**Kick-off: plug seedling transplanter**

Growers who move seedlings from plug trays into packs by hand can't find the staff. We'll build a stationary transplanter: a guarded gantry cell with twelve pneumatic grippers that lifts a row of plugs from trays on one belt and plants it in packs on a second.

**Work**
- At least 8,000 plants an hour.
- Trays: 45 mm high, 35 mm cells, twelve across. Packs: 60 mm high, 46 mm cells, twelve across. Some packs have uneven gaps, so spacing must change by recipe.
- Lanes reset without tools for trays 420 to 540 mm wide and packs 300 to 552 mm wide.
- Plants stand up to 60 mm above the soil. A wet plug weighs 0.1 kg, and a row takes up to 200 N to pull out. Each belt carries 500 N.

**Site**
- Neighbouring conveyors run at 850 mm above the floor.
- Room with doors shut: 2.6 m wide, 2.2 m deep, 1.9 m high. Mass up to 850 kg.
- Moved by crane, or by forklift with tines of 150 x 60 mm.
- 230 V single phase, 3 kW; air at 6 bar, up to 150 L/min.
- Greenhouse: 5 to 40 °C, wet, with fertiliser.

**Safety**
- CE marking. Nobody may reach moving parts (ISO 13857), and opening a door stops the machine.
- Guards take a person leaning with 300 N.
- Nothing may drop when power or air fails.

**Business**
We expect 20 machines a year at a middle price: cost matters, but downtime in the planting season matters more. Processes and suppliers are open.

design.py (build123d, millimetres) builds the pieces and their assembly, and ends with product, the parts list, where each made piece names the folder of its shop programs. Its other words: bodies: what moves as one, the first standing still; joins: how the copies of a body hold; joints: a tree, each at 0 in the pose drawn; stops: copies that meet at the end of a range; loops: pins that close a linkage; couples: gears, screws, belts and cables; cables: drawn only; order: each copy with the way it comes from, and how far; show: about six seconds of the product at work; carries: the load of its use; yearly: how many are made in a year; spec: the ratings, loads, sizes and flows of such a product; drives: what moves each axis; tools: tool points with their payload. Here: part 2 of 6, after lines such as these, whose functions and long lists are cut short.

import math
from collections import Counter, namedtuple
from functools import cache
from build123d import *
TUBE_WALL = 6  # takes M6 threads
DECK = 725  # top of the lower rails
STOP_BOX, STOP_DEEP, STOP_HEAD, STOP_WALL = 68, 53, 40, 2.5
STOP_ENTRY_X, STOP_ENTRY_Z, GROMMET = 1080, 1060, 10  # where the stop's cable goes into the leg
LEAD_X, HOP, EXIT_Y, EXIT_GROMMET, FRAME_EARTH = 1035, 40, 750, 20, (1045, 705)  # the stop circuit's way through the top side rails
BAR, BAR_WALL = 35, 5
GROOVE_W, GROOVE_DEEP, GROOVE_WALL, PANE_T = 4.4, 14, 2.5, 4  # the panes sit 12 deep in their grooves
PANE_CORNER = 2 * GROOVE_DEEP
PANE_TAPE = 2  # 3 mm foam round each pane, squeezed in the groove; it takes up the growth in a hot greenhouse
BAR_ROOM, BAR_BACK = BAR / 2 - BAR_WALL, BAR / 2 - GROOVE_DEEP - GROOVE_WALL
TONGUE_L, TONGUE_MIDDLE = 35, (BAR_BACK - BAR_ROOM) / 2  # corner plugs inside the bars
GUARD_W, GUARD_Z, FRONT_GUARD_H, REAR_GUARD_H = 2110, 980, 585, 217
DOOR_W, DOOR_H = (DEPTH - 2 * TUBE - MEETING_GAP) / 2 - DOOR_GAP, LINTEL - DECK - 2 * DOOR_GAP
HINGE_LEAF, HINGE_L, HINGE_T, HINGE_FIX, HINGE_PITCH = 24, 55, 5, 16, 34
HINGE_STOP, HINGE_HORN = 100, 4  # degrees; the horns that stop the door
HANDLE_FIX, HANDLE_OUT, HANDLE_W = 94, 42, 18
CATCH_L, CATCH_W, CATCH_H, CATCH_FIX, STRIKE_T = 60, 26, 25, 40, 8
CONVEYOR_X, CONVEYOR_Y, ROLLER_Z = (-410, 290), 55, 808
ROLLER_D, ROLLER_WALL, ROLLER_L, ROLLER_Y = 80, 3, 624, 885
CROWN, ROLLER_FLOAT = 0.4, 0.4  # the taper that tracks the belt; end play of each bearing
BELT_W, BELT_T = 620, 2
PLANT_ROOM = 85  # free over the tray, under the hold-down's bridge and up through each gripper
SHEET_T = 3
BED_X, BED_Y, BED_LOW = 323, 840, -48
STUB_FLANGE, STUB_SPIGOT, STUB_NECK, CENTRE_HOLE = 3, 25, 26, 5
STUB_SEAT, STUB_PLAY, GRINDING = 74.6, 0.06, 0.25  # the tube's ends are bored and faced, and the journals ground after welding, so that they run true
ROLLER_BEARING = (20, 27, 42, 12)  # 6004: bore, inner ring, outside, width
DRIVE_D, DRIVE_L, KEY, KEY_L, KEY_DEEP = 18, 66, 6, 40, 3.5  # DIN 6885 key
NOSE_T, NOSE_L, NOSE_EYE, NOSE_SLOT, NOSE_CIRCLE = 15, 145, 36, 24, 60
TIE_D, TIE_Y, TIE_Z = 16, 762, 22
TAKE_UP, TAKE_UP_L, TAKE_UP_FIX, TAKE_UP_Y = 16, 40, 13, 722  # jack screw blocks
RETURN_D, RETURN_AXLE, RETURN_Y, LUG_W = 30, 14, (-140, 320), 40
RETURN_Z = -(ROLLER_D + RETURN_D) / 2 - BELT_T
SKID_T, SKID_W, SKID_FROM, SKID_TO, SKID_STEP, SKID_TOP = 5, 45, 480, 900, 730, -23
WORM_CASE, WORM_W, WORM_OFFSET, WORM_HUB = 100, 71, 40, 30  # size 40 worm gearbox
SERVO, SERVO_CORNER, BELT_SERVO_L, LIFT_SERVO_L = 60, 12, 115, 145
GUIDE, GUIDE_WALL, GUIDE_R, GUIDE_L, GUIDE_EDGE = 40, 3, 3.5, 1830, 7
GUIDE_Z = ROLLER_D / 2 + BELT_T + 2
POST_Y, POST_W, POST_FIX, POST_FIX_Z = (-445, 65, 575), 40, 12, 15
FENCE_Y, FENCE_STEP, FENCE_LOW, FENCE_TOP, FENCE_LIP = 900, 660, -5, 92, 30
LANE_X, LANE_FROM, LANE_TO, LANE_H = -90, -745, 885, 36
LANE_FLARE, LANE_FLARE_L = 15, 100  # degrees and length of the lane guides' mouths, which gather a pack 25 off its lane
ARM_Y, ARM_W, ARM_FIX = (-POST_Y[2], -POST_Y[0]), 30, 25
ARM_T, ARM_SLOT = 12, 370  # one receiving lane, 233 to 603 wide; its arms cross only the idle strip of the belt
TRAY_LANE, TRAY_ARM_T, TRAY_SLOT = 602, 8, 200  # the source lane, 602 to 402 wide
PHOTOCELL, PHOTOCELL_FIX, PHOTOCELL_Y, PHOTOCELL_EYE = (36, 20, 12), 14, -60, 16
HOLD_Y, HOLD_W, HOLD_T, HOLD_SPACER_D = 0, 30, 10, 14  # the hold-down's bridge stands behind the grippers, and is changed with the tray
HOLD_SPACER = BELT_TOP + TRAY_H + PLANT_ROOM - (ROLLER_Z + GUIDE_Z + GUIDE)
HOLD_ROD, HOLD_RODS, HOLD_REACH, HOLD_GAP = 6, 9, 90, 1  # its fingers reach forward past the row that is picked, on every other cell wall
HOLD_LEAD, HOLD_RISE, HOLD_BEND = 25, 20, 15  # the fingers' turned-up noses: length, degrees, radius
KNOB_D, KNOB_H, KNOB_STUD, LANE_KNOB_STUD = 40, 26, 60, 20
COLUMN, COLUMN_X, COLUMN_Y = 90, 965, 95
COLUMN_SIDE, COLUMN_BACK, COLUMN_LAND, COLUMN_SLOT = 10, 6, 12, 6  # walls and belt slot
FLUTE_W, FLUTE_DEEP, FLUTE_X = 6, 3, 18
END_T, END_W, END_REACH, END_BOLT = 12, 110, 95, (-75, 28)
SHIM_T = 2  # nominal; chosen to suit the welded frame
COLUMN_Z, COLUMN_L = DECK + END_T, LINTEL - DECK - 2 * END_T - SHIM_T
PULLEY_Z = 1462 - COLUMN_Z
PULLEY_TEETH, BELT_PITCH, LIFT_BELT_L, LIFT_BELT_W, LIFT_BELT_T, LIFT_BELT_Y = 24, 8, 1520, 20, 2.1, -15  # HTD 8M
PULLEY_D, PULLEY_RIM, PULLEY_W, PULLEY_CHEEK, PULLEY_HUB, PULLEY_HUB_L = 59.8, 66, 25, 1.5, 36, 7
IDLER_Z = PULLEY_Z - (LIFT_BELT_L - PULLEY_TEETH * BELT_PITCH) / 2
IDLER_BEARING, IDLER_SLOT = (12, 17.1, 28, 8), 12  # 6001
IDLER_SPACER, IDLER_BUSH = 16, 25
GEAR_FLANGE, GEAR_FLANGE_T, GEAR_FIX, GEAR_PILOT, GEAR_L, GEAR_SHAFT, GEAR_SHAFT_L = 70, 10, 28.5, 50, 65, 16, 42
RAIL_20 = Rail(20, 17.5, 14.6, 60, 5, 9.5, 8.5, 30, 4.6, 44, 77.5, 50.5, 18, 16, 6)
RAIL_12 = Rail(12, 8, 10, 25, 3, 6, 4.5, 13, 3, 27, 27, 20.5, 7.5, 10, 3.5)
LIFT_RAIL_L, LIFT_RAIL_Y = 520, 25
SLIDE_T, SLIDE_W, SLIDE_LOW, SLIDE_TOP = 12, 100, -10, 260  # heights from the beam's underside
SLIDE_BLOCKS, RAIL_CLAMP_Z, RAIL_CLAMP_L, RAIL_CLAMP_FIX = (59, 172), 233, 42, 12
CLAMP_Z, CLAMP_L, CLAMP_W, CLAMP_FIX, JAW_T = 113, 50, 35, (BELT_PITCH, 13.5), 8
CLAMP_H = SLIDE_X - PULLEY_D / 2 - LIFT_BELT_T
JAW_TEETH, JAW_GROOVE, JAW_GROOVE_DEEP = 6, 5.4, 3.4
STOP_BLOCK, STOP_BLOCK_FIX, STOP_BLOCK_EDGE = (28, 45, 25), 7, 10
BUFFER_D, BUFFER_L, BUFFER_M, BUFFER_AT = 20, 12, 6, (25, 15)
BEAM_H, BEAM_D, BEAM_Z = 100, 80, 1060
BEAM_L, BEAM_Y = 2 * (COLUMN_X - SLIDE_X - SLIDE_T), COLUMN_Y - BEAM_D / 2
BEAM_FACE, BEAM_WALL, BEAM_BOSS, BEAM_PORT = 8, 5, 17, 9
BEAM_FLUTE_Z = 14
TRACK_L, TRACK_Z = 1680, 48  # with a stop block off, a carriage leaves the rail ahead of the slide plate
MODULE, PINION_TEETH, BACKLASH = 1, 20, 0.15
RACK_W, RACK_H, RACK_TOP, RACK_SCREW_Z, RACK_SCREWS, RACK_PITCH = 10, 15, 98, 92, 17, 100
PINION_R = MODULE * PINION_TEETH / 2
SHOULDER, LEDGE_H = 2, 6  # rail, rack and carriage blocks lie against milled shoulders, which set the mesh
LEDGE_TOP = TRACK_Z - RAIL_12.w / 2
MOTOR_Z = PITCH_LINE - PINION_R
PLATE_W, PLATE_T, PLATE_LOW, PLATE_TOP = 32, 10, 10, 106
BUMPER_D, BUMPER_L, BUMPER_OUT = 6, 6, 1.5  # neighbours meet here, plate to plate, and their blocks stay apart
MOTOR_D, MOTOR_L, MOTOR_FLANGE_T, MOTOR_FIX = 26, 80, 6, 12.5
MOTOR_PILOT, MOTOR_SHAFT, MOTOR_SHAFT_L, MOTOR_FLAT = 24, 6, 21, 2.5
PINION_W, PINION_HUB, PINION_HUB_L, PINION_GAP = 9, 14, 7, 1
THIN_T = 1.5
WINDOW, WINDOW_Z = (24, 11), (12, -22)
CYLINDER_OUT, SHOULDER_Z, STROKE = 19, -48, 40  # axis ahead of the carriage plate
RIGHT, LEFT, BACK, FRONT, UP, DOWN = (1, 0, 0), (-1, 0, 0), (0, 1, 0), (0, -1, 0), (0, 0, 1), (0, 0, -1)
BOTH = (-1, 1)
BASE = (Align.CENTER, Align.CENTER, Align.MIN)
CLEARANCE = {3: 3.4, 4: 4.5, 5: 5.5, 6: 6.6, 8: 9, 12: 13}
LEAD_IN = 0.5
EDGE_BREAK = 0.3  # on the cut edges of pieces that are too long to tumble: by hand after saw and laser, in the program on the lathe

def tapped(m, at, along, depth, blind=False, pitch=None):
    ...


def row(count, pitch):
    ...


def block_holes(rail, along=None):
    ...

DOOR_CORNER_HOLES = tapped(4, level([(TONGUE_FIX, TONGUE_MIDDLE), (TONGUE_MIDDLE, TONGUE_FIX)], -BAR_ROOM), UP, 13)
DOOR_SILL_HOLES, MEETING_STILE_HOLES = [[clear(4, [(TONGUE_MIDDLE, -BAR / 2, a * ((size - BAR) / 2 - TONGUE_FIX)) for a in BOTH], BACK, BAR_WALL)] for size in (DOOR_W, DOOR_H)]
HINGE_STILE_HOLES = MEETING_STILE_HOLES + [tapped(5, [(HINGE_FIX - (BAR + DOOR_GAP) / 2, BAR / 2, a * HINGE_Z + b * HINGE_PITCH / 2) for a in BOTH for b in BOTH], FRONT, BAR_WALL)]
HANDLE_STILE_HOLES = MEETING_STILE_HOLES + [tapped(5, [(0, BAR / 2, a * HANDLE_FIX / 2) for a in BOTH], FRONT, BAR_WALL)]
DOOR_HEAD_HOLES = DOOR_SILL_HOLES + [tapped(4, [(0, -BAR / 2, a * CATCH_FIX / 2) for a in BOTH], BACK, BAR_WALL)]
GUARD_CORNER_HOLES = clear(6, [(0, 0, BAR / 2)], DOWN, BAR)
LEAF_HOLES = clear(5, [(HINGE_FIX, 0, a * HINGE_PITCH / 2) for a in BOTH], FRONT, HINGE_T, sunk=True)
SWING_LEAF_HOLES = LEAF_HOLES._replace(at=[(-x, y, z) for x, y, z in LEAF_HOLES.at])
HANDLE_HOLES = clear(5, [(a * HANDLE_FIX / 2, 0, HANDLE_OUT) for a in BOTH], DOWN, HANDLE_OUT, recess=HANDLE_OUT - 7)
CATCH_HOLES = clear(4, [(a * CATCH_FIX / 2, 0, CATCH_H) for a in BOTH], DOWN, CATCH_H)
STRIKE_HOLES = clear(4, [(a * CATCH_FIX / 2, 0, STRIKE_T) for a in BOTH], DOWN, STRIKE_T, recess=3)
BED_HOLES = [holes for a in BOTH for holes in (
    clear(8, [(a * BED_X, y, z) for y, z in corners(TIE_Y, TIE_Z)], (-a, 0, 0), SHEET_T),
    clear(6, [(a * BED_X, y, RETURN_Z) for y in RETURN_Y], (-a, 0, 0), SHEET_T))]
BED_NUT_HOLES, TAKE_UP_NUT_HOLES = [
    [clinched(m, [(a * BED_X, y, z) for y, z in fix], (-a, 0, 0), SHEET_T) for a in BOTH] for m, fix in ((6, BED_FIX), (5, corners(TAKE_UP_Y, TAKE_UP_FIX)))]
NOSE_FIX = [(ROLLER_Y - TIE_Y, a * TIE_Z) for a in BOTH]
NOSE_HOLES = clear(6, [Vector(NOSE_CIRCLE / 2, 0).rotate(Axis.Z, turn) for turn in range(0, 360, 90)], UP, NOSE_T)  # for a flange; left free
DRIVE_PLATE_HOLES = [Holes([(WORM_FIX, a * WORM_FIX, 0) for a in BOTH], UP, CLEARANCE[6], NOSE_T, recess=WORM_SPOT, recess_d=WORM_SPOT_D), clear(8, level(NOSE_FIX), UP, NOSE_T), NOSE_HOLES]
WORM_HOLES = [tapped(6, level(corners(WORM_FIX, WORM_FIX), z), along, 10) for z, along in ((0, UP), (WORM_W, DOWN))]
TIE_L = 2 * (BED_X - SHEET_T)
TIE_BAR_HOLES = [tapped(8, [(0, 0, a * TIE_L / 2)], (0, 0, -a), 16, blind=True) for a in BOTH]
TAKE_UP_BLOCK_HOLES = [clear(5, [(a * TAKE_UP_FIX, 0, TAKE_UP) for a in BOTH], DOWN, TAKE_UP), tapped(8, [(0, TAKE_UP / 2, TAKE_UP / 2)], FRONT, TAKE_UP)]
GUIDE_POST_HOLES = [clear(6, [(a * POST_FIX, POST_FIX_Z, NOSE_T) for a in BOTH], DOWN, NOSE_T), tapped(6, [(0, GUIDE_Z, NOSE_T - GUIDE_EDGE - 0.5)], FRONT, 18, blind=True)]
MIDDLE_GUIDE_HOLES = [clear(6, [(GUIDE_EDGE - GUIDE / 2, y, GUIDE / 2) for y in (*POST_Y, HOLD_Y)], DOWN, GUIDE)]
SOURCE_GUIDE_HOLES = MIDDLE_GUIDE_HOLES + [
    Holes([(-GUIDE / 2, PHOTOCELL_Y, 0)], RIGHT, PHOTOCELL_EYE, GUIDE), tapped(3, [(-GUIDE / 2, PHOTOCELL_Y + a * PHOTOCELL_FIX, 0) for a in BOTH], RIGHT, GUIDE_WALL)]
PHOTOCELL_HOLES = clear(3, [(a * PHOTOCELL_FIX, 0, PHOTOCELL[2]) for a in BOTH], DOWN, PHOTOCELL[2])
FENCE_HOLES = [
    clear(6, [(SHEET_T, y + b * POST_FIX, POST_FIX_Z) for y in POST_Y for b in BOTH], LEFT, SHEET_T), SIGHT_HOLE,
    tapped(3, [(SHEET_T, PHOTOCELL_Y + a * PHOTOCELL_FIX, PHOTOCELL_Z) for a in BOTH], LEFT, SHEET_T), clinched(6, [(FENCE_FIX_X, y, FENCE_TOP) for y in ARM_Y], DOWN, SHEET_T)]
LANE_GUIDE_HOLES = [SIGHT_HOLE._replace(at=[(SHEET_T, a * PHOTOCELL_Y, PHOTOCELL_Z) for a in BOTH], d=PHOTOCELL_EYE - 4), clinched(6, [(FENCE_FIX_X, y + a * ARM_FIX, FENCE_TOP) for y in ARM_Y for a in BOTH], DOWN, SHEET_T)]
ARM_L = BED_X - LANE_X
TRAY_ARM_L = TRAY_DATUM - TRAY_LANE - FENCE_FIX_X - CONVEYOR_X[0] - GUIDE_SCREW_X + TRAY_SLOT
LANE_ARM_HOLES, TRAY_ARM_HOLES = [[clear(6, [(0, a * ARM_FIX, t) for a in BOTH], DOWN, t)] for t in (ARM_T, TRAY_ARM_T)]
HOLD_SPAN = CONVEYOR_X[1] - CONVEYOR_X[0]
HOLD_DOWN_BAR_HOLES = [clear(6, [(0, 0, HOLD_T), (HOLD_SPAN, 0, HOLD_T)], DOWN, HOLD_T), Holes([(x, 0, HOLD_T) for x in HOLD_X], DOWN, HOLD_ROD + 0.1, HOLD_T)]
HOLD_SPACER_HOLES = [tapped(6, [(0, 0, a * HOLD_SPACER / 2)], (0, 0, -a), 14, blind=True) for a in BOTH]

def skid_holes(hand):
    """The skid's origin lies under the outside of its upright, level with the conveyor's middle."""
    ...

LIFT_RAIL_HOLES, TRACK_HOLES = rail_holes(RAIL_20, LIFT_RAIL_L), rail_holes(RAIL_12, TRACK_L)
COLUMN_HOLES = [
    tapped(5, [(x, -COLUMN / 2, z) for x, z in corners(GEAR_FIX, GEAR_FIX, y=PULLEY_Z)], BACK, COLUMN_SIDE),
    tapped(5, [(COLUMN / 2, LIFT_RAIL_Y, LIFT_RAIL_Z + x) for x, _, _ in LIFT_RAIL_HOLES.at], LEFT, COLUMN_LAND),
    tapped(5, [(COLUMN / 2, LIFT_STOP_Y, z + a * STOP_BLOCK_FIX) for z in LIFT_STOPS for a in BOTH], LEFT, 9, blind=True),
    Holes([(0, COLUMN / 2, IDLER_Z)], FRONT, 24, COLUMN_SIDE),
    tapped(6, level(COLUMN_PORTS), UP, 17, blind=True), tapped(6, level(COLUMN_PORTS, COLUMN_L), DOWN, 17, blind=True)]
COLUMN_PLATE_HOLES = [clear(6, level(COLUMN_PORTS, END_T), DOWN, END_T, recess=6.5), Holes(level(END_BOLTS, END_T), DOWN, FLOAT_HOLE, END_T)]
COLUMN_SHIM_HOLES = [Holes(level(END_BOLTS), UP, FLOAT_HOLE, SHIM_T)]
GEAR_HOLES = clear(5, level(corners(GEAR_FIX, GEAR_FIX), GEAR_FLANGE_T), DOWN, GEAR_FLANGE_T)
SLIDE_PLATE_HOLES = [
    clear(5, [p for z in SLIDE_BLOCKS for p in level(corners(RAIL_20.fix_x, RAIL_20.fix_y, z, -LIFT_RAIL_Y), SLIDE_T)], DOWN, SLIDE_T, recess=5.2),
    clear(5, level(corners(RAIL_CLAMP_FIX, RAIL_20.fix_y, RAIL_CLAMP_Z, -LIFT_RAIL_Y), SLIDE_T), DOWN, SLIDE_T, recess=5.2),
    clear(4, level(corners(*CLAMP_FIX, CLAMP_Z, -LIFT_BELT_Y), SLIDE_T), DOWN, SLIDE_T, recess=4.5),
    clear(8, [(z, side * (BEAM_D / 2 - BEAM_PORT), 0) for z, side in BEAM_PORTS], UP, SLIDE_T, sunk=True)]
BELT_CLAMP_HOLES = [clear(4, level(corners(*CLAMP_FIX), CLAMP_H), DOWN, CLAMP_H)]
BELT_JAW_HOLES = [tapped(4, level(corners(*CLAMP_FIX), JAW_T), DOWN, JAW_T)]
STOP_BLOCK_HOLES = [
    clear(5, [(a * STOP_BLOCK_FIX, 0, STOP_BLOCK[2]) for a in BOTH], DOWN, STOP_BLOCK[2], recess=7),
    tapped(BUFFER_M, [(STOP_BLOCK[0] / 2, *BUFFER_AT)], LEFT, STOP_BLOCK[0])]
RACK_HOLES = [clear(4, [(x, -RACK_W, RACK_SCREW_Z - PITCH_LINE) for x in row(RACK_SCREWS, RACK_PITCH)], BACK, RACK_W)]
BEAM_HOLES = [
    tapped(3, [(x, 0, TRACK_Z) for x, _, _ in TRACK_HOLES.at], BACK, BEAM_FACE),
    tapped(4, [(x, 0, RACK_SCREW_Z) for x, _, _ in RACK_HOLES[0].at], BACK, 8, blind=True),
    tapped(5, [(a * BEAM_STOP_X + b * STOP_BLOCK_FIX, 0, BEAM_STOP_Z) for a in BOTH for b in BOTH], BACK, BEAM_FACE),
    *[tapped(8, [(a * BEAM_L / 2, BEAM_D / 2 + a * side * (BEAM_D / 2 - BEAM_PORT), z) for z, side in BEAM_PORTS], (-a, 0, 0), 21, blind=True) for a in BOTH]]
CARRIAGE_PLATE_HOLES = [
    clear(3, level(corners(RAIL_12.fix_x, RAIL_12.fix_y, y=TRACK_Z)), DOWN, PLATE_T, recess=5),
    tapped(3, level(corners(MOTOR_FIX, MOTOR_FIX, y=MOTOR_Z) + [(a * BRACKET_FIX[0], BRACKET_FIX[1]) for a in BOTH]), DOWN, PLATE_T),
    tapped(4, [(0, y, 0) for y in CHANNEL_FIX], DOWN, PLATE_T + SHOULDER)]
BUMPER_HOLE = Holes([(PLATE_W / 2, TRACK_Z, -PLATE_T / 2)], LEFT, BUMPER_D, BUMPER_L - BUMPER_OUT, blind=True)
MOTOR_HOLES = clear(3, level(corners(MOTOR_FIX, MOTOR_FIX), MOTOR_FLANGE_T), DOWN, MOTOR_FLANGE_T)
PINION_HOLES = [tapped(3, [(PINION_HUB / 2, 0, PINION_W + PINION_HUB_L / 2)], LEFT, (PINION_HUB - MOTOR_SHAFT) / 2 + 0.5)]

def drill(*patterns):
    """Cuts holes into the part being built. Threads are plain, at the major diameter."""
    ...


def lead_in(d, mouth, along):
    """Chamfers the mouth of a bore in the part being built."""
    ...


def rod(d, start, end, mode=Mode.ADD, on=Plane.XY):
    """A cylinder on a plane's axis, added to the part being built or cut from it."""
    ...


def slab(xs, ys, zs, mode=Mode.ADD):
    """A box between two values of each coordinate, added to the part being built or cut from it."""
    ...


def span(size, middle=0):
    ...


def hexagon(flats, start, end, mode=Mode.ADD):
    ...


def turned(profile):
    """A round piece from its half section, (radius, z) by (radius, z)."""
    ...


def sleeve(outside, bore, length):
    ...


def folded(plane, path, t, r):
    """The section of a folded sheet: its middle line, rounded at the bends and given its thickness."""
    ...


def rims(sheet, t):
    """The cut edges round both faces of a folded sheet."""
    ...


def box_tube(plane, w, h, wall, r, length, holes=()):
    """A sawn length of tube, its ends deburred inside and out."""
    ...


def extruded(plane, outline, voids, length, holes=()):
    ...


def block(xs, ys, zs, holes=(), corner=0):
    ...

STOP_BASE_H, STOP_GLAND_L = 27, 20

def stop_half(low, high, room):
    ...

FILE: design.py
def make_stop_lid():
    with BuildPart() as lid:
        add(stop_half(STOP_BASE_H, STOP_DEEP, (STOP_BASE_H, STOP_DEEP - STOP_WALL)))
        fillet(lid.edges().group_by(Axis.Z)[-1], 2)
        rod(22.4, STOP_BASE_H, STOP_DEEP, Mode.SUBTRACT)
    return lid.part


def make_stop_button():
    with BuildPart() as button:
        rod(22, STOP_BASE_H - 8, STOP_DEEP)  # with its two contact blocks
        rod(29.5, STOP_DEEP, STOP_DEEP + 20)
        rod(STOP_HEAD, STOP_DEEP + 20, STOP_DEEP + 39)
        fillet(button.edges().group_by(Axis.Z)[-1], 9)
    return button.part


def make_stop_gland():
    with BuildPart() as gland:
        rod(16, -STOP_WALL, 0)
        hexagon(19, 0, 5)
        rod(17, 5, STOP_GLAND_L)
        fillet(gland.edges().group_by(Axis.Z)[-1], 4)
        rod(6.4, -STOP_WALL, STOP_GLAND_L, Mode.SUBTRACT)
    return gland.part


def grommet(hole, bore, wall):
    r, lip = hole / 2, hole / 2 + 1.5
    return turned([(bore / 2, 2), (lip - 1, 2), (lip, 0), (r, 0), (r, -wall), (lip, -wall), (r - 1, -wall - 2), (bore / 2, -wall - 2)])


def make_grommet():
    return grommet(GROMMET, 5.1, TUBE_WALL)


def make_exit_grommet():
    return grommet(EXIT_GROMMET, 15, TUBE_WALL)


# Guards and doors

def mirrored(points):
    return points + [(x, -y) for x, y in reversed(points)]


BAR_OUTLINE = mirrored([(BAR / 2 - GROOVE_DEEP, GROOVE_W / 2), (BAR / 2, GROOVE_W / 2), (BAR / 2, BAR / 2), (-BAR / 2, BAR / 2)])
BAR_VOID = mirrored([(BAR_BACK, GROOVE_W / 2 + GROOVE_WALL), (BAR_ROOM, GROOVE_W / 2 + GROOVE_WALL), (BAR_ROOM, BAR_ROOM), (-BAR_ROOM, BAR_ROOM)])


def bar(outside, holes=()):
    return extruded(Plane.XY, BAR_OUTLINE, [BAR_VOID], outside - 2 * BAR, holes)


def make_guard_bar():
    return bar(GUARD_W)


def make_front_guard_stile():
    return bar(FRONT_GUARD_H)


def make_rear_guard_stile():
    return bar(REAR_GUARD_H)


def make_door_head():
    return bar(DOOR_W, DOOR_HEAD_HOLES)


def make_door_sill():
    return bar(DOOR_W, DOOR_SILL_HOLES)


def make_hinge_stile():
    return bar(DOOR_H, HINGE_STILE_HOLES)


def make_meeting_stile():
    return bar(DOOR_H, MEETING_STILE_HOLES)


def make_handle_stile():
    return bar(DOOR_H, HANDLE_STILE_HOLES)


def corner_plug(holes):
    with BuildPart() as plug:
        Box(BAR, BAR, BAR)
        slab((0, BAR / 2 + TONGUE_L), (-BAR_ROOM, BAR_BACK), span(2 * BAR_ROOM))
        slab((-BAR_ROOM, BAR_BACK), (0, BAR / 2 + TONGUE_L), span(2 * BAR_ROOM))
        chamfer(plug.edges().group_by(Axis.X)[-1] + plug.edges().group_by(Axis.Y)[-1], 1)
        drill(*holes)
    return plug.part


def make_guard_corner():
    return corner_plug([GUARD_CORNER_HOLES])


def make_door_corner():
    return corner_plug([DOOR_CORNER_HOLES])


def pane_outline(w, h):
    with BuildSketch() as outline:
        Rectangle(*[size - 2 * (BAR - GROOVE_DEEP + PANE_TAPE) for size in (w, h)])
        chamfer(outline.vertices(), PANE_CORNER)
    return outline.sketch


def pane(w, h):
    with BuildPart() as sheet:
        extrude(pane_outline(w, h), amount=PANE_T)
    return sheet.part


def pane_tape(w, h):
    edge = pane_outline(w, h)
    with BuildPart() as tape:
        with BuildSketch():
            add(edge)
            offset(amount=PANE_TAPE, kind=Kind.INTERSECTION)
            add(edge, mode=Mode.SUBTRACT)
        extrude(amount=PANE_T)
    return tape.part


def make_front_tape():
    return pane_tape(GUARD_W, FRONT_GUARD_H)


def make_rear_tape():
    return pane_tape(GUARD_W, REAR_GUARD_H)


def make_door_tape():
    return pane_tape(DOOR_W, DOOR_H)


def make_front_pane():
    return pane(GUARD_W, FRONT_GUARD_H)


def make_rear_pane():
    return pane(GUARD_W, REAR_GUARD_H)


def make_door_pane():
    return pane(DOOR_W, DOOR_H)


KNUCKLE_L, HINGE_PIN = 21, 5


def make_hinge_leaf():
    horn = [Vector(p).rotate(Axis.Z, 180 - HINGE_STOP) for p in ((2 * HINGE_T, 0), (2 * HINGE_T, HINGE_T), (0, HINGE_T))]
    with BuildPart() as leaf:
        slab((0, HINGE_LEAF), (-HINGE_T, 0), span(HINGE_L))
        with BuildSketch(*[Plane.XY.offset(a * (HINGE_L - HINGE_HORN) / 2) for a in BOTH]):
            Polygon((0, 0), (2 * HINGE_T, 0), *horn, align=None)
        extrude(amount=HINGE_HORN / 2, both=True)
        rod(2 * HINGE_T, *span(HINGE_L))
        rod(2 * HINGE_T + 0.4, *span(KNUCKLE_L + 0.2), Mode.SUBTRACT)
        rod(HINGE_PIN, *span(HINGE_L))
        drill(LEAF_HOLES)
    return leaf.part


def make_swing_leaf():
    with BuildPart() as leaf:
        slab((-HINGE_LEAF, -HINGE_T - 0.2), (-HINGE_T, 0), span(HINGE_L - 2 * HINGE_HORN - 0.4))
        slab((-HINGE_LEAF, 0), (-HINGE_T, 0), span(KNUCKLE_L))
        rod(2 * HINGE_T, *span(KNUCKLE_L))
        rod(HINGE_PIN + 0.1, *span(HINGE_L), Mode.SUBTRACT)
        drill(SWING_LEAF_HOLES)
    return leaf.part


def make_handle():
    with BuildPart() as handle:
        with BuildSketch(Plane.XZ) as bow:
            Rectangle(HANDLE_FIX + HANDLE_W, HANDLE_OUT, align=(Align.CENTER, Align.MIN))
            Rectangle(HANDLE_FIX - HANDLE_W, HANDLE_OUT - 11, align=(Align.CENTER, Align.MIN), mode=Mode.SUBTRACT)
            inside, outside = bow.vertices().group_by(Axis.Y)[1:]
            fillet(inside, 7)
            fillet(outside, 14)
        extrude(amount=HANDLE_W / 2, both=True)
        drill(HANDLE_HOLES)
    return handle.part


def make_door_catch():
    return block(span(CATCH_L), span(CATCH_W), (0, CATCH_H), [CATCH_HOLES], 3)


def make_door_strike():
    return block(span(CATCH_L), span(CATCH_W), (0, STRIKE_T), [STRIKE_HOLES], 3)


# Conveyors

def make_conveyor_bed(deburred=True):
    x, top = BED_X - SHEET_T / 2, (ROLLER_D - SHEET_T) / 2
    low = RETURN_Z - LUG_W / 2 + 5
    section = folded(Plane.XZ, [(-x, low), (-x, top), (x, top), (x, low)], SHEET_T, SHEET_T)
    with BuildPart() as bed:
        extrude(section, amount=BED_Y, both=True)
        with BuildSketch(Plane.YZ) as side:
            with Locations((0, BED_LOW)):
                Rectangle(2 * BED_Y, 2 * ROLLER_D, align=(Align.CENTER, Align.MIN))
            with Locations(*[(y, low + LUG_W / 2) for y in RETURN_Y]):  # lugs for the return rollers
                RectangleRounded(LUG_W, LUG_W, 10)
        extrude(side.sketch, amount=BED_X + 1, both=True, mode=Mode.INTERSECT)
        if deburred:
            chamfer(rims(bed, SHEET_T), EDGE_BREAK)
        drill(*BED_HOLES, *BED_NUT_HOLES, *TAKE_UP_NUT_HOLES)
    return bed.part


def make_conveyor_belt():
    with BuildPart() as belt:
        with BuildSketch(Plane.YZ):
            SlotCenterToCenter(2 * ROLLER_Y, ROLLER_D + 2 * BELT_T)
            SlotCenterToCenter(2 * ROLLER_Y, ROLLER_D, mode=Mode.SUBTRACT)
        extrude(amount=BELT_W / 2, both=True)
    return belt.part


ROLLER_TAPER = [(ROLLER_D / 2 - CROWN - EDGE_BREAK, 0), (ROLLER_D / 2 - CROWN, EDGE_BREAK), (ROLLER_D / 2, ROLLER_L / 4)]
ROLLER_SEAT = [(STUB_SEAT / 2 + LEAD_IN, 0), (STUB_SEAT / 2, LEAD_IN), (STUB_SEAT / 2, STUB_SPIGOT + 1)]


def make_roller_tube():
    end = [(ROLLER_D / 2 - ROLLER_WALL, ROLLER_SEAT[-1][1]), *ROLLER_SEAT[::-1], *ROLLER_TAPER]
    return turned(end + [(r, ROLLER_L - z) for r, z in reversed(end)])


def stub_profile(driven, stock=0):
    """From the spigot in the roller's tube to the shaft's end; the tube ends at z = 0. stock is left on the shaft for grinding."""
    spigot, shoulder, journal = (STUB_SEAT - STUB_PLAY) / 2, BED_X - ROLLER_L / 2, (ROLLER_BEARING[0] + 0.01) / 2 + stock  # k5
    end = shoulder + NOSE_T
    points = [(0, -STUB_SPIGOT), (spigot - 1, -STUB_SPIGOT), (spigot, 1 - STUB_SPIGOT), (spigot, 0), (ROLLER_D / 2 - 1, 0), (ROLLER_D / 2 - 1, STUB_FLANGE),
              (STUB_NECK / 2, STUB_FLANGE), (STUB_NECK / 2, shoulder), (journal, shoulder), (journal, end - 1), (journal - 1, end)]
    tip = end + DRIVE_L
    return points + ([(DRIVE_D / 2 + stock, tip - 1), (DRIVE_D / 2 + stock - 1, tip), (0, tip)] if driven else [(0, end)])


KEY_Z = BED_X - ROLLER_L / 2 + NOSE_T + WORM_W / 2


def centred_stub(driven):
    profile = stub_profile(driven)
    end = profile[-1][1]
    return turned(profile[:-1] + [(CENTRE_HOLE / 2, end), (0, end - CENTRE_HOLE / 2)])


def make_roller_stub():
    return centred_stub(False)


def make_drive_stub():
    with BuildPart() as stub:
        add(centred_stub(True))
        with BuildSketch(Plane((DRIVE_D / 2 - KEY_DEEP, 0, KEY_Z), x_dir=UP, z_dir=RIGHT)):
            SlotOverall(KEY_L, KEY)
        extrude(amount=KEY, mode=Mode.SUBTRACT)
    return stub.part


def make_drive_key():
    with BuildPart() as key:
        with BuildSketch():
            SlotOverall(KEY_L, KEY)
        extrude(amount=KEY)
    return key.part


def inner_ring(bearing):
    return sleeve(bearing[1], bearing[0], bearing[3])


def outer_ring(bearing):
    return sleeve(bearing[2], bearing[1] + 0.2, bearing[3])


def make_roller_inner_ring():
    return inner_ring(ROLLER_BEARING)


def make_roller_outer_ring():
    return outer_ring(ROLLER_BEARING)


NOSE_SEAT = ROLLER_BEARING[3] + ROLLER_FLOAT


def nose_plate(holes=(), slots=()):
    with BuildPart() as plate:
        with BuildSketch() as outline:
            Circle(ROLLER_D / 2)
            Rectangle(NOSE_L, ROLLER_D, align=(Align.MIN, Align.CENTER))
            fillet(outline.vertices().group_by(Axis.X)[-1], 4)
            for middle in slots:
                with Locations(middle):
                    SlotCenterToCenter(NOSE_SLOT, CLEARANCE[8], mode=Mode.SUBTRACT)
        extrude(amount=NOSE_T)
        rod(NOSE_EYE, 0, NOSE_T, Mode.SUBTRACT)
        rod(ROLLER_BEARING[2], 0, NOSE_SEAT, Mode.SUBTRACT)
        lead_in(ROLLER_BEARING[2], (0, 0, 0), UP)
        drill(*holes)
    return plate.part


def make_bearing_plate():
    return nose_plate([NOSE_HOLES], NOSE_FIX)


def make_drive_plate():
    return nose_plate(DRIVE_PLATE_HOLES)


def round_bar(d, length, holes=()):
    with BuildPart() as piece:
        rod(d, *span(length))
        drill(*holes)
    return piece.part


def make_tie_bar():
    return round_bar(TIE_D, TIE_L, TIE_BAR_HOLES)


def make_take_up_block():
    return block(span(TAKE_UP_L), span(TAKE_UP), (0, TAKE_UP), TAKE_UP_BLOCK_HOLES)


RETURN_AXLE_HOLES = [tapped(6, [(0, 0, a * TIE_L / 2)], (0, 0, -a), 14) for a in BOTH]


def make_return_axle():
    with BuildPart() as axle:
        rod(RETURN_AXLE, *span(TIE_L))
        rod(RETURN_AXLE + 6, *span(ROLLER_L - 30))  # between its bearings
        drill(*RETURN_AXLE_HOLES)
    return axle.part


def make_return_roller():
    with BuildPart() as roller:
        rod(RETURN_D, *span(ROLLER_L))
        rod(RETURN_AXLE + 0.1, *span(ROLLER_L), Mode.SUBTRACT)
        rod(RETURN_D - 3, *span(ROLLER_L - 29.8), Mode.SUBTRACT)
    return roller.part


def skid(hand, deburred):
    top, low = ROLLER_Z - DECK + SKID_TOP, ROLLER_Z - DECK - ROLLER_D / 2 - 4
    section = folded(Plane.XZ, [(-SKID_T / 2, top), (-SKID_T / 2, SKID_T / 2), (-SKID_W, SKID_T / 2)], SKID_T, SKID_T)
    with BuildPart() as foot:
        extrude(section, amount=SKID_TO, both=True)
        with BuildSketch(Plane.YZ) as side:
            Polygon(*[(hand * y, z) for y, z in ((SKID_FROM, -1), (SKID_TO, -1), (SKID_TO, low), (SKID_STEP, low), (SKID_STEP, top), (SKID_FROM, top))][::hand], align=None)
            fillet(side.vertices().filter_by(lambda v: v.Y > 0), 8)
        extrude(side.sketch, amount=SKID_W + 1, both=True, mode=Mode.INTERSECT)
        if deburred:
            chamfer(rims(foot, SKID_T), EDGE_BREAK)
        drill(*skid_holes(hand))
    return foot.part


def make_right_skid(deburred=True):
    return skid(1, deburred)


def make_left_skid(deburred=True):
    return skid(-1, deburred)


WORM_FLANGE_X = WORM_CASE / 2 + 25
WORM_INPUT = Plane((WORM_FLANGE_X, -WORM_OFFSET, WORM_W / 2), x_dir=FRONT, z_dir=RIGHT)


def make_worm_gearbox():
    with BuildPart() as case:
        add(block(span(WORM_CASE), (-WORM_OFFSET - 32, WORM_CASE / 2), (0, WORM_W), corner=7))
        for z in row(3, 16):  # cooling ribs
            slab((-WORM_CASE / 2, 4 - WORM_CASE / 2), (-10, WORM_CASE / 2 - 10), span(11, WORM_W / 2 + z), Mode.SUBTRACT)
        rod(52, WORM_W - 4, WORM_W, Mode.SUBTRACT)
        rod(48, -WORM_FLANGE_X - WORM_CASE / 2 - 2, 0, on=WORM_INPUT)
        with Locations(WORM_INPUT.offset(-4)):
            Box(SERVO + 2, SERVO + 2, 8)
        rod(WORM_HUB + 0.1, 0, WORM_W, Mode.SUBTRACT)
        rod(WORM_HUB + 16.2, 15, WORM_W - 15, Mode.SUBTRACT)
        drill(*WORM_HOLES)
    return case.part


def make_worm_output():
    with BuildPart() as shaft:
        rod(WORM_HUB, 0.5, WORM_W - 0.5)
        rod(WORM_HUB + 16, 15.1, WORM_W - 15.1)
        rod(DRIVE_D, 0, WORM_W, Mode.SUBTRACT)
        slab((0, DRIVE_D / 2 + KEY - KEY_DEEP + 0.3), span(KEY), (0, WORM_W), Mode.SUBTRACT)
    return shaft.part


SERVO_SOCKET = 14


def servo(length):
    """A 60 mm servo motor on its flange; the plug for power, brake and encoder stands on +x."""
    with BuildPart() as motor:
        with BuildSketch() as section:
            Rectangle(SERVO, SERVO)
            chamfer(section.vertices(), SERVO_CORNER)
        extrude(amount=length - 24)
        for z in (10, length - 55):  # seams of the end shields
            with BuildSketch(Plane.XY.offset(z)) as seam:
                Rectangle(SERVO + 2, SERVO + 2)
                Rectangle(SERVO - 1.5, SERVO - 1.5, mode=Mode.SUBTRACT)
            extrude(seam.sketch, amount=1.5, mode=Mode.SUBTRACT)
        rod(SERVO - 6, length - 24, length)
        fillet(motor.edges().group_by(Axis.Z)[-1], 4)
        slab((0, SERVO / 2 + SERVO_SOCKET), span(26), span(26, length - 38))
    return motor.part


def make_belt_motor():
    return servo(BELT_SERVO_L)


def make_guide_post():
    return block(span(POST_W), (GUIDE_Z - 45, GUIDE_Z), (0, NOSE_T), GUIDE_POST_HOLES)


def make_source_guide():
    return box_tube(Plane.ZX, GUIDE, GUIDE, GUIDE_WALL, GUIDE_R, GUIDE_L, SOURCE_GUIDE_HOLES)


def make_middle_guide():
    return box_tube(Plane.ZX, GUIDE, GUIDE, GUIDE_WALL, GUIDE_R, GUIDE_L, MIDDLE_GUIDE_HOLES)


def make_guide_plug():
    with BuildPart() as plug:
        add(block(span(GUIDE), span(GUIDE), (0, 4), corner=GUIDE_R))
        add(block(span(GUIDE - 2 * GUIDE_WALL), span(GUIDE - 2 * GUIDE_WALL), (-14, 0), corner=1))
        slab(span(GUIDE - 9), span(GUIDE - 9), (-14, 0), Mode.SUBTRACT)
    return plug.part


def angle_guide(low, start, end):
    top = FENCE_TOP - SHEET_T / 2
    section = folded(Plane.XZ.offset(-start), [(SHEET_T / 2, low), (SHEET_T / 2, top), (FENCE_LIP, top)], SHEET_T, SHEET_T)
    with BuildPart() as guide:
        extrude(section, amount=end - start, dir=BACK)
    return guide.part


def make_fence(deburred=True):
    with BuildPart() as fence:
        add(angle_guide(FENCE_LOW, -FENCE_Y, FENCE_Y))
        for a in BOTH:  # clears the bearing plates
            slab((0, SHEET_T), (a * FENCE_STEP, a * FENCE_Y), (FENCE_LOW, GUIDE_Z), Mode.SUBTRACT)
        if deburred:
            chamfer(rims(fence, SHEET_T), EDGE_BREAK)
        drill(*FENCE_HOLES)
    return fence.part


def make_lane_guide():
    low, x = FENCE_TOP - LANE_H, SHEET_T / 2
    out, along = [LANE_FLARE_L * f(math.radians(LANE_FLARE)) for f in (math.sin, math.cos)]
    start, end = LANE_FROM + along, LANE_TO - along
    web = folded(Plane.XY.offset(low), [(x + out, LANE_FROM), (x, start), (x, end), (x + out, LANE_TO)], SHEET_T, SHEET_T)
    with BuildPart() as guide:
        extrude(web, amount=LANE_H - 2 * SHEET_T - 1, dir=UP)
        add(angle_guide(low, start + 4 * SHEET_T, end - 4 * SHEET_T))
        drill(*LANE_GUIDE_HOLES)
    return guide.part


def slotted_arm(length, slot, t, holes):
    with BuildPart() as arm:
        with BuildSketch() as outline:
            with Locations((length / 2, 0)):
                Rectangle(length + ARM_W, ARM_W)
            Rectangle(ARM_W, 2 * ARM_FIX + ARM_W)
            fillet(outline.vertices(), 6)
            with Locations((length - slot / 2, 0)):
                SlotCenterToCenter(slot, CLEARANCE[6], mode=Mode.SUBTRACT)
        extrude(amount=t)
        drill(*holes)
    return arm.part


def make_lane_arm():
    return slotted_arm(ARM_L, ARM_SLOT, ARM_T, LANE_ARM_HOLES)


def make_tray_arm():
    return slotted_arm(TRAY_ARM_L, TRAY_SLOT, TRAY_ARM_T, TRAY_ARM_HOLES)


def make_photocell():
    return block(span(PHOTOCELL[0]), span(PHOTOCELL[1]), (0, PHOTOCELL[2]), [PHOTOCELL_HOLES], 2)


def make_hold_down_bar():
    return block((-HOLD_W / 2, HOLD_SPAN + HOLD_W / 2), span(HOLD_W), (0, HOLD_T), HOLD_DOWN_BAR_HOLES)


HOLD_DROP = PLANT_ROOM + HOLD_T - HOLD_GAP - HOLD_ROD / 2  # from the bridge's top to the finger's middle
HOLD_WAY = Vector(BACK).rotate(Axis.X, -HOLD_RISE)
HOLD_TIP = Vector(0, -HOLD_REACH, -HOLD_DROP) - HOLD_WAY * HOLD_LEAD


def make_hold_down_rod():
    with BuildPart() as piece:
        with BuildLine() as path:
            FilletPolyline(HOLD_TIP, (0, -HOLD_REACH, -HOLD_DROP), (0, 0, -HOLD_DROP), (0, 0, 0), radius=HOLD_BEND)
        with BuildSketch(Plane(HOLD_TIP, z_dir=HOLD_WAY)):
            Circle(HOLD_ROD / 2)
        sweep(path=path.line)
    return piece.part


def make_hold_down_spacer():
    return round_bar(HOLD_SPACER_D, HOLD_SPACER, HOLD_SPACER_HOLES)


def star_knob(length):
    with BuildPart() as knob:
        rod(6, -length, 0)
        rod(15, 0, KNOB_H / 4)
        with Locations((0, 0, KNOB_H / 4)):
            Cone(7.5, KNOB_D / 2, KNOB_H / 2 - 2, align=BASE)
        rod(KNOB_D, 3 * KNOB_H / 4 - 2, KNOB_H)
        with PolarLocations(KNOB_D / 2 + 2, 6):
            Cylinder(6, KNOB_H, align=BASE, mode=Mode.SUBTRACT)
    return knob.part


def make_star_knob():
    return star_knob(KNOB_STUD)


def make_lane_knob():
    return star_knob(LANE_KNOB_STUD)


# Lift

def fluted(y, way):
    deep = y - math.copysign(FLUTE_DEEP, y)
    return [(way * x, v) for c in (-FLUTE_X, FLUTE_X) for x, v in ((c - FLUTE_W / 2, y), (c - FLUTE_W / 2, deep), (c + FLUTE_W / 2, deep), (c + FLUTE_W / 2, y))]


C_OUT, C_IN = COLUMN / 2, COLUMN / 2 - COLUMN_SIDE
COLUMN_OUTLINE = [
    (-C_OUT, -C_OUT), *fluted(-C_OUT, 1), (C_OUT, -C_OUT), (C_OUT, -C_IN), (COLUMN_BACK - C_OUT, -C_IN), (COLUMN_BACK - C_OUT, C_IN), (C_OUT - COLUMN_LAND, C_IN),
    (C_OUT - COLUMN_LAND, COLUMN_SLOT), (C_OUT, COLUMN_SLOT), (C_OUT, C_OUT), *fluted(C_OUT, -1), (-C_OUT, C_OUT)]


def make_column():
    with BuildPart() as column:
        add(extruded(Plane.XY.offset(COLUMN_L / 2), COLUMN_OUTLINE, [], COLUMN_L))
        with BuildSketch(Plane.XZ.offset(C_OUT)):
            with Locations((0, PULLEY_Z)):
                Circle(GEAR_PILOT / 2)
            with Locations((0, IDLER_Z)):  # the idler is slid down to tension the belt
                SlotCenterToCenter(IDLER_SLOT, CLEARANCE[12], rotation=90)
        extrude(amount=-COLUMN_SIDE, mode=Mode.SUBTRACT)
        lead_in(GEAR_PILOT, (0, -C_OUT, PULLEY_Z), BACK)
        drill(*COLUMN_HOLES)
    return column.part


def make_column_plate():
    return block((-END_REACH, C_OUT), span(END_W), (0, END_T), COLUMN_PLATE_HOLES, 5)


def make_column_shim():
    return block((-END_REACH, -C_OUT), span(END_W), (0, SHIM_T), COLUMN_SHIM_HOLES, 5)


def rail_section(rail, play=0):
    w, waist = rail.w / 2 + play, rail.waist / 2 + play
    half = [(w, 0), (w, 0.45 * rail.h + play), (waist, 0.55 * rail.h + play), (waist, 0.7 * rail.h - play), (w, 0.8 * rail.h - play), (w, rail.h + play)]
    return half + [(-y, z) for y, z in reversed(half)]


def rail_block(rail, length, holes):
    with BuildPart() as runner:
        slab(span(rail.body_l), span(rail.block_w), (rail.gap, rail.top))
        slab(span(length), span(rail.block_w - 1), (rail.gap, rail.top - 0.5))  # end caps with their wipers
        add(extruded(Plane.YZ, rail_section(rail, 0.02), [], length), mode=Mode.SUBTRACT)
        drill(holes)
    return runner.part


LIFT_BLOCK_HOLES, RAIL_CLAMP_HOLES, CARRIAGE_BLOCK_HOLES = block_holes(RAIL_20), block_holes(RAIL_20, RAIL_CLAMP_FIX), block_holes(RAIL_12)


def make_lift_rail():
    return extruded(Plane.YZ, rail_section(RAIL_20), [], LIFT_RAIL_L, [LIFT_RAIL_HOLES])


def make_lift_block():
    return rail_block(RAIL_20, RAIL_20.block_l, LIFT_BLOCK_HOLES)

def make_rail_clamp():
    with BuildPart() as clamp:
        slab(span(RAIL_CLAMP_L), span(RAIL_20.block_w), (RAIL_20.gap, RAIL_20.top))
        add(extruded(Plane.YZ, rail_section(RAIL_20, 0.1), [], RAIL_CLAMP_L), mode=Mode.SUBTRACT)
        rod(11, 0, 14, on=Plane((0, -RAIL_20.block_w / 2, RAIL_20.top / 2), z_dir=FRONT))  # push-in air port
        drill(RAIL_CLAMP_HOLES)
    return clamp.part


GEAR_NOSE, GEAR_KEY, GEAR_KEY_H = 5, 5, 2


def make_lift_gearbox():
    with BuildPart() as case:
        add(block(span(GEAR_FLANGE), span(GEAR_FLANGE), (0, GEAR_FLANGE_T), [GEAR_HOLES], 5))
        rod(GEAR_PILOT - 0.04, -GEAR_NOSE, 0)
        rod(SERVO, GEAR_FLANGE_T, GEAR_L)
        rod(GEAR_SHAFT + 0.06, -GEAR_NOSE, 5, Mode.SUBTRACT)
        rod(40.2, 5, 30, Mode.SUBTRACT)
    return case.part


def make_lift_shaft():
    with BuildPart() as shaft:
        rod(GEAR_SHAFT, -GEAR_SHAFT_L, 10)
        chamfer(shaft.edges().group_by(Axis.Z)[0], 0.8)
        rod(40, 5.1, 29.9)  # planet carrier
        slab((0, GEAR_SHAFT / 2 + GEAR_KEY_H), span(GEAR_KEY), (2 - GEAR_SHAFT_L, -GEAR_NOSE - 5))  # key, as supplied
    return shaft.part


def make_lift_motor():
    return servo(LIFT_SERVO_L)


def flanged_rim():
    rim, face = PULLEY_RIM / 2, PULLEY_D / 2
    return [(rim, 0), (rim, PULLEY_CHEEK), (face, PULLEY_CHEEK), (face, PULLEY_W - PULLEY_CHEEK), (rim, PULLEY_W - PULLEY_CHEEK), (rim, PULLEY_W)]


PULLEY_HOLES = tapped(4, [(PULLEY_HUB / 2, 0, -PULLEY_HUB_L / 2)], LEFT, (PULLEY_HUB - GEAR_SHAFT) / 2 - GEAR_KEY_H)


def toothed(profile):
    with BuildPart() as pulley:
        add(turned(profile))
        with BuildSketch(Plane.XY.offset(PULLEY_CHEEK)):
            with PolarLocations(PULLEY_D / 2 - 0.8, PULLEY_TEETH):
                Circle(2.6)
        extrude(amount=PULLEY_W - 2 * PULLEY_CHEEK, mode=Mode.SUBTRACT)
    return pulley.part


def make_lift_pulley():
    with BuildPart() as pulley:
        add(toothed([(GEAR_SHAFT / 2, -PULLEY_HUB_L), (PULLEY_HUB / 2, -PULLEY_HUB_L), (PULLEY_HUB / 2, 0), *flanged_rim(), (GEAR_SHAFT / 2, PULLEY_W)]))
        slab((0, GEAR_SHAFT / 2 + GEAR_KEY_H + 0.3), span(GEAR_KEY), (-PULLEY_HUB_L, PULLEY_W), Mode.SUBTRACT)
        drill(PULLEY_HOLES)
    return pulley.part


IDLER_SEAT, IDLER_WEB = (IDLER_BEARING[2] - 0.02) / 2, 12  # N7
IDLER_PROFILE = [
    *flanged_rim(), (IDLER_SEAT + LEAD_IN, PULLEY_W), (IDLER_SEAT, PULLEY_W - LEAD_IN), (IDLER_SEAT, PULLEY_W - IDLER_BEARING[3]), (IDLER_WEB, PULLEY_W - IDLER_BEARING[3]),
    (IDLER_WEB, IDLER_BEARING[3]), (IDLER_SEAT, IDLER_BEARING[3]), (IDLER_SEAT, LEAD_IN), (IDLER_SEAT + LEAD_IN, 0)]
IDLER_BORE, BUSH_L = 12.2, C_IN + LIFT_BELT_Y - PULLEY_W / 2
BUSH_PROFILE = [(IDLER_BORE / 2, 0), (IDLER_BUSH / 2 - 0.5, 0), (IDLER_BUSH / 2 - 0.5, BUSH_L - 2), (IDLER_SPACER / 2, BUSH_L - 2), (IDLER_SPACER / 2, BUSH_L), (IDLER_BORE / 2, BUSH_L)]


def make_idler_pulley():
    return toothed(IDLER_PROFILE)


def make_idler_spacer():
    return sleeve(IDLER_SPACER, IDLER_BORE, PULLEY_W - 2 * IDLER_BEARING[3])


def make_idler_bush():
    return turned(BUSH_PROFILE)


def make_idler_inner_ring():
    return inner_ring(IDLER_BEARING)


def make_idler_outer_ring():
    return outer_ring(IDLER_BEARING)


def make_lift_belt():
    with BuildPart() as belt:
        with BuildSketch():
            SlotCenterToCenter(PULLEY_Z - IDLER_Z, PULLEY_D + 2 * LIFT_BELT_T)
            SlotCenterToCenter(PULLEY_Z - IDLER_Z, PULLEY_D, mode=Mode.SUBTRACT)
        extrude(amount=LIFT_BELT_W / 2, both=True)
    return belt.part


def make_belt_clamp():
    return block(span(CLAMP_L), span(CLAMP_W), (0, CLAMP_H), BELT_CLAMP_HOLES)


JAW_GROOVES = row(JAW_TEETH, BELT_PITCH)


def make_belt_jaw():
    with BuildPart() as jaw:
        add(block(span(CLAMP_L), span(CLAMP_W), (0, JAW_T), BELT_JAW_HOLES))
        for x in JAW_GROOVES:  # take the belt's teeth
            slab(span(JAW_GROOVE, x), span(CLAMP_W), (JAW_T - JAW_GROOVE_DEEP, JAW_T), Mode.SUBTRACT)
    return jaw.part


def make_slide_plate():
    return block((SLIDE_LOW, SLIDE_TOP), span(SLIDE_W), (0, SLIDE_T), SLIDE_PLATE_HOLES)


def make_stop_block():
    return block(span(STOP_BLOCK[0]), (-STOP_BLOCK_EDGE, STOP_BLOCK[1] - STOP_BLOCK_EDGE), (0, STOP_BLOCK[2]), STOP_BLOCK_HOLES)


BUFFER_STUD = 10


def make_buffer():
    with BuildPart() as buffer:
        rod(BUFFER_D, 0, BUFFER_L)
        fillet(buffer.edges().group_by(Axis.Z)[-1], 2)
        rod(BUFFER_M, -BUFFER_STUD, 0)
    return buffer.part


# Beam

def notch(start, way, inward, deep):
    """A flute in the side of a section, from its middle, the direction of that side and the direction into the metal."""
    return [(start[0] + way[0] * u * FLUTE_W / 2 + inward[0] * v, start[1] + way[1] * u * FLUTE_W / 2 + inward[1] * v) for u, v in ((-1, 0), (-1, deep), (1, deep), (1, 0))]


def beam_outline(stock=0):
    """The beam's section; stock is what the extrusion leaves on the rack's and the rail's shoulders."""
    lip, ledge, foot = RACK_TOP - stock, LEDGE_TOP + stock, LEDGE_TOP - LEDGE_H
    return [
        (0, 0), (BEAM_D, 0), *notch((BEAM_D, BEAM_FLUTE_Z), (0, 1), (-1, 0), 2), *notch((BEAM_D, BEAM_H - BEAM_FLUTE_Z), (0, 1), (-1, 0), 2), (BEAM_D, BEAM_H),
        (-SHOULDER, BEAM_H), (-SHOULDER, lip), (0, lip), *notch((0, MOTOR_Z - 4), (0, -1), (1, 0), 2),
        (0, ledge), (-SHOULDER, ledge), (-SHOULDER, foot), (0, foot), *notch((0, BEAM_FLUTE_Z), (0, -1), (1, 0), 2)]


BEAM_LOWER_VOID = [(BEAM_FACE, BEAM_BOSS), (BEAM_BOSS, BEAM_BOSS), (BEAM_BOSS, BEAM_WALL), (BEAM_D - BEAM_BOSS, BEAM_WALL), (BEAM_D - BEAM_BOSS, BEAM_BOSS), (BEAM_D - BEAM_WALL, BEAM_BOSS)]
BEAM_VOID = BEAM_LOWER_VOID + [(y, BEAM_H - z) for y, z in reversed(BEAM_LOWER_VOID)]


def make_beam():
    with BuildPart() as beam:
        add(extruded(Plane.YZ, beam_outline(), [BEAM_VOID], BEAM_L, BEAM_HOLES))
        for a in BOTH:  # the ledge ends with the rail, and leaves a seat for the stop block
            slab((a * TRACK_L / 2, a * BEAM_L / 2), (-SHOULDER, 0), (LEDGE_TOP - LEDGE_H, LEDGE_TOP), Mode.SUBTRACT)
    return beam.part


def make_carriage_rail():
    return extruded(Plane.YZ, rail_section(RAIL_12), [], TRACK_L, [TRACK_HOLES])


TOOTH_PITCH, PRESSURE_ANGLE = math.pi * MODULE, math.radians(20)
RACK_GAPS = 2 * int(TRACK_L / TOOTH_PITCH / 2) - 1


def make_rack():
    """The pitch line is the x axis, the teeth point down, and a gap lies at x = 0."""
    gap = [(TOOTH_PITCH / 4 - z * math.tan(PRESSURE_ANGLE), z) for z in (-MODULE, 1.25 * MODULE)]
    teeth = [(x + u, z) for x in row(RACK_GAPS, TOOTH_PITCH) for u, z in [(-u, z) for u, z in gap] + gap[::-1]]
    outline = [(-TRACK_L / 2, -MODULE), *teeth, (TRACK_L / 2, -MODULE), (TRACK_L / 2, RACK_H - MODULE), (-TRACK_L / 2, RACK_H - MODULE)]
    with BuildPart() as rack:
        extrude(Face(Wire.make_polygon([(x, 0, z) for x, z in outline])), amount=RACK_W, dir=FRONT)
        drill(*RACK_HOLES)
    return rack.part


# Carriages and grippers

def make_carriage_block():
    return rail_block(RAIL_12, RAIL_12.block_l, CARRIAGE_BLOCK_HOLES)


BLOCK_EDGE = TRACK_Z - RAIL_12.block_w / 2


def make_bumper():
    with BuildPart() as bumper:
        rod(BUMPER_D, BUMPER_OUT - BUMPER_L, BUMPER_OUT)
        fillet(bumper.edges().group_by(Axis.Z)[-1], 1)
    return bumper.part


def make_carriage_plate():
    with BuildPart() as plate:
        slab(span(PLATE_W), (PLATE_LOW, PLATE_TOP), (-PLATE_T, 0))
        slab(span(PLATE_W), (PLATE_LOW, BLOCK_EDGE), (-PLATE_T - SHOULDER, -PLATE_T))  # shoulder for the block's datum edge
        drill(*CARRIAGE_PLATE_HOLES, BUMPER_HOLE)
        rod(MOTOR_PILOT, -PLATE_T, 0, Mode.SUBTRACT, Plane((0, MOTOR_Z, 0)))
        lead_in(MOTOR_PILOT, (0, MOTOR_Z, 0), DOWN)
    return plate.part


def make_carriage_motor():
    with BuildPart() as motor:
        add(block(span(PLATE_W), span(PLATE_W), (0, MOTOR_FLANGE_T), [MOTOR_HOLES], 2))
        rod(MOTOR_PILOT - 0.04, -3, 0)
        rod(MOTOR_D, MOTOR_FLANGE_T, MOTOR_L - 9)
        rod(MOTOR_D - 2, MOTOR_L - 9, MOTOR_L)  # encoder
        fillet(motor.edges().group_by(Axis.Z)[-1], 1.5)
        rod(MOTOR_SHAFT + 0.06, -3, 5, Mode.SUBTRACT)
        rod(18.2, 5, 15, Mode.SUBTRACT)
    return motor.part


def make_motor_shaft():
    with BuildPart() as shaft:
        rod(MOTOR_SHAFT, -MOTOR_SHAFT_L, 6)
        chamfer(shaft.edges().group_by(Axis.Z)[0], 0.4)
        rod(18, 5.1, 14.9)  # planet carrier
        slab((MOTOR_FLAT, MOTOR_SHAFT), span(MOTOR_SHAFT), (-MOTOR_SHAFT_L, -5), Mode.SUBTRACT)
    return shaft.part


def tooth_flank():
    """Radius and angle along one flank of a pinion tooth that lies on +x."""
    base, involute = PINION_R * math.cos(PRESSURE_ANGLE), lambda a: math.tan(a) - a
    half = (TOOTH_PITCH / 2 - BACKLASH) / (2 * PINION_R) + involute(PRESSURE_ANGLE)
    return [(r, half - involute(math.acos(min(base / r, 1)))) for r in (PINION_R - 1.25 * MODULE, base, PINION_R, PINION_R + MODULE)]


def make_pinion():
    root, *flank = tooth_flank()
    with BuildPart() as pinion:
        with BuildSketch():
            with BuildLine():
                for k in range(PINION_TEETH):
                    at = lambda r, a, k=k: Vector(r, 0).rotate(Axis.Z, math.degrees(a) + 360 * k / PINION_TEETH)
                    for a in BOTH:
                        Line(at(root[0], a * root[1]), at(flank[0][0], a * flank[0][1]))
                        ThreePointArc(*[at(r, a * t) for r, t in flank])
                    ThreePointArc(*[at(flank[-1][0], a * flank[-1][1]) for a in (-1, 0, 1)])
                    ThreePointArc(at(*root), at(root[0], math.pi / PINION_TEETH), at(root[0], 2 * math.pi / PINION_TEETH - root[1]))
            make_face()
        extrude(amount=PINION_W)
        rod(PINION_HUB, PINION_W, PINION_W + PINION_HUB_L)
        rod(MOTOR_SHAFT, 0, PINION_W + PINION_HUB_L, Mode.SUBTRACT)
        drill(*PINION_HOLES)
    return pinion.part


def channel(width, outline, holes, windows=()):
    """A folded channel on the carriage's face; outline is the edge of its flanges, (height, depth) from bottom to top."""
    x, low, top, deep = (width - THIN_T) / 2, outline[0][0], outline[-1][0], max(z for _, z in outline)
    section = folded(Plane.XZ.offset(-low), [(-x, deep), (-x, THIN_T / 2), (x, THIN_T / 2), (x, deep)], THIN_T, THIN_T)
    with BuildPart() as piece:
        extrude(section, amount=top - low, dir=BACK)
        with BuildSketch(Plane.YZ) as side:
            Polygon((top, -1), *outline[::-1], (low, -1), align=None)
            fillet(side.vertices().filter_by(lambda v: v.Y > 0), 5)
            for y in windows:
                with Locations((y, CYLINDER_OUT)):
                    SlotOverall(*WINDOW, mode=Mode.SUBTRACT)
        extrude(side.sketch, amount=width, both=True, mode=Mode.INTERSECT)
        drill(*holes)
    return piece.part
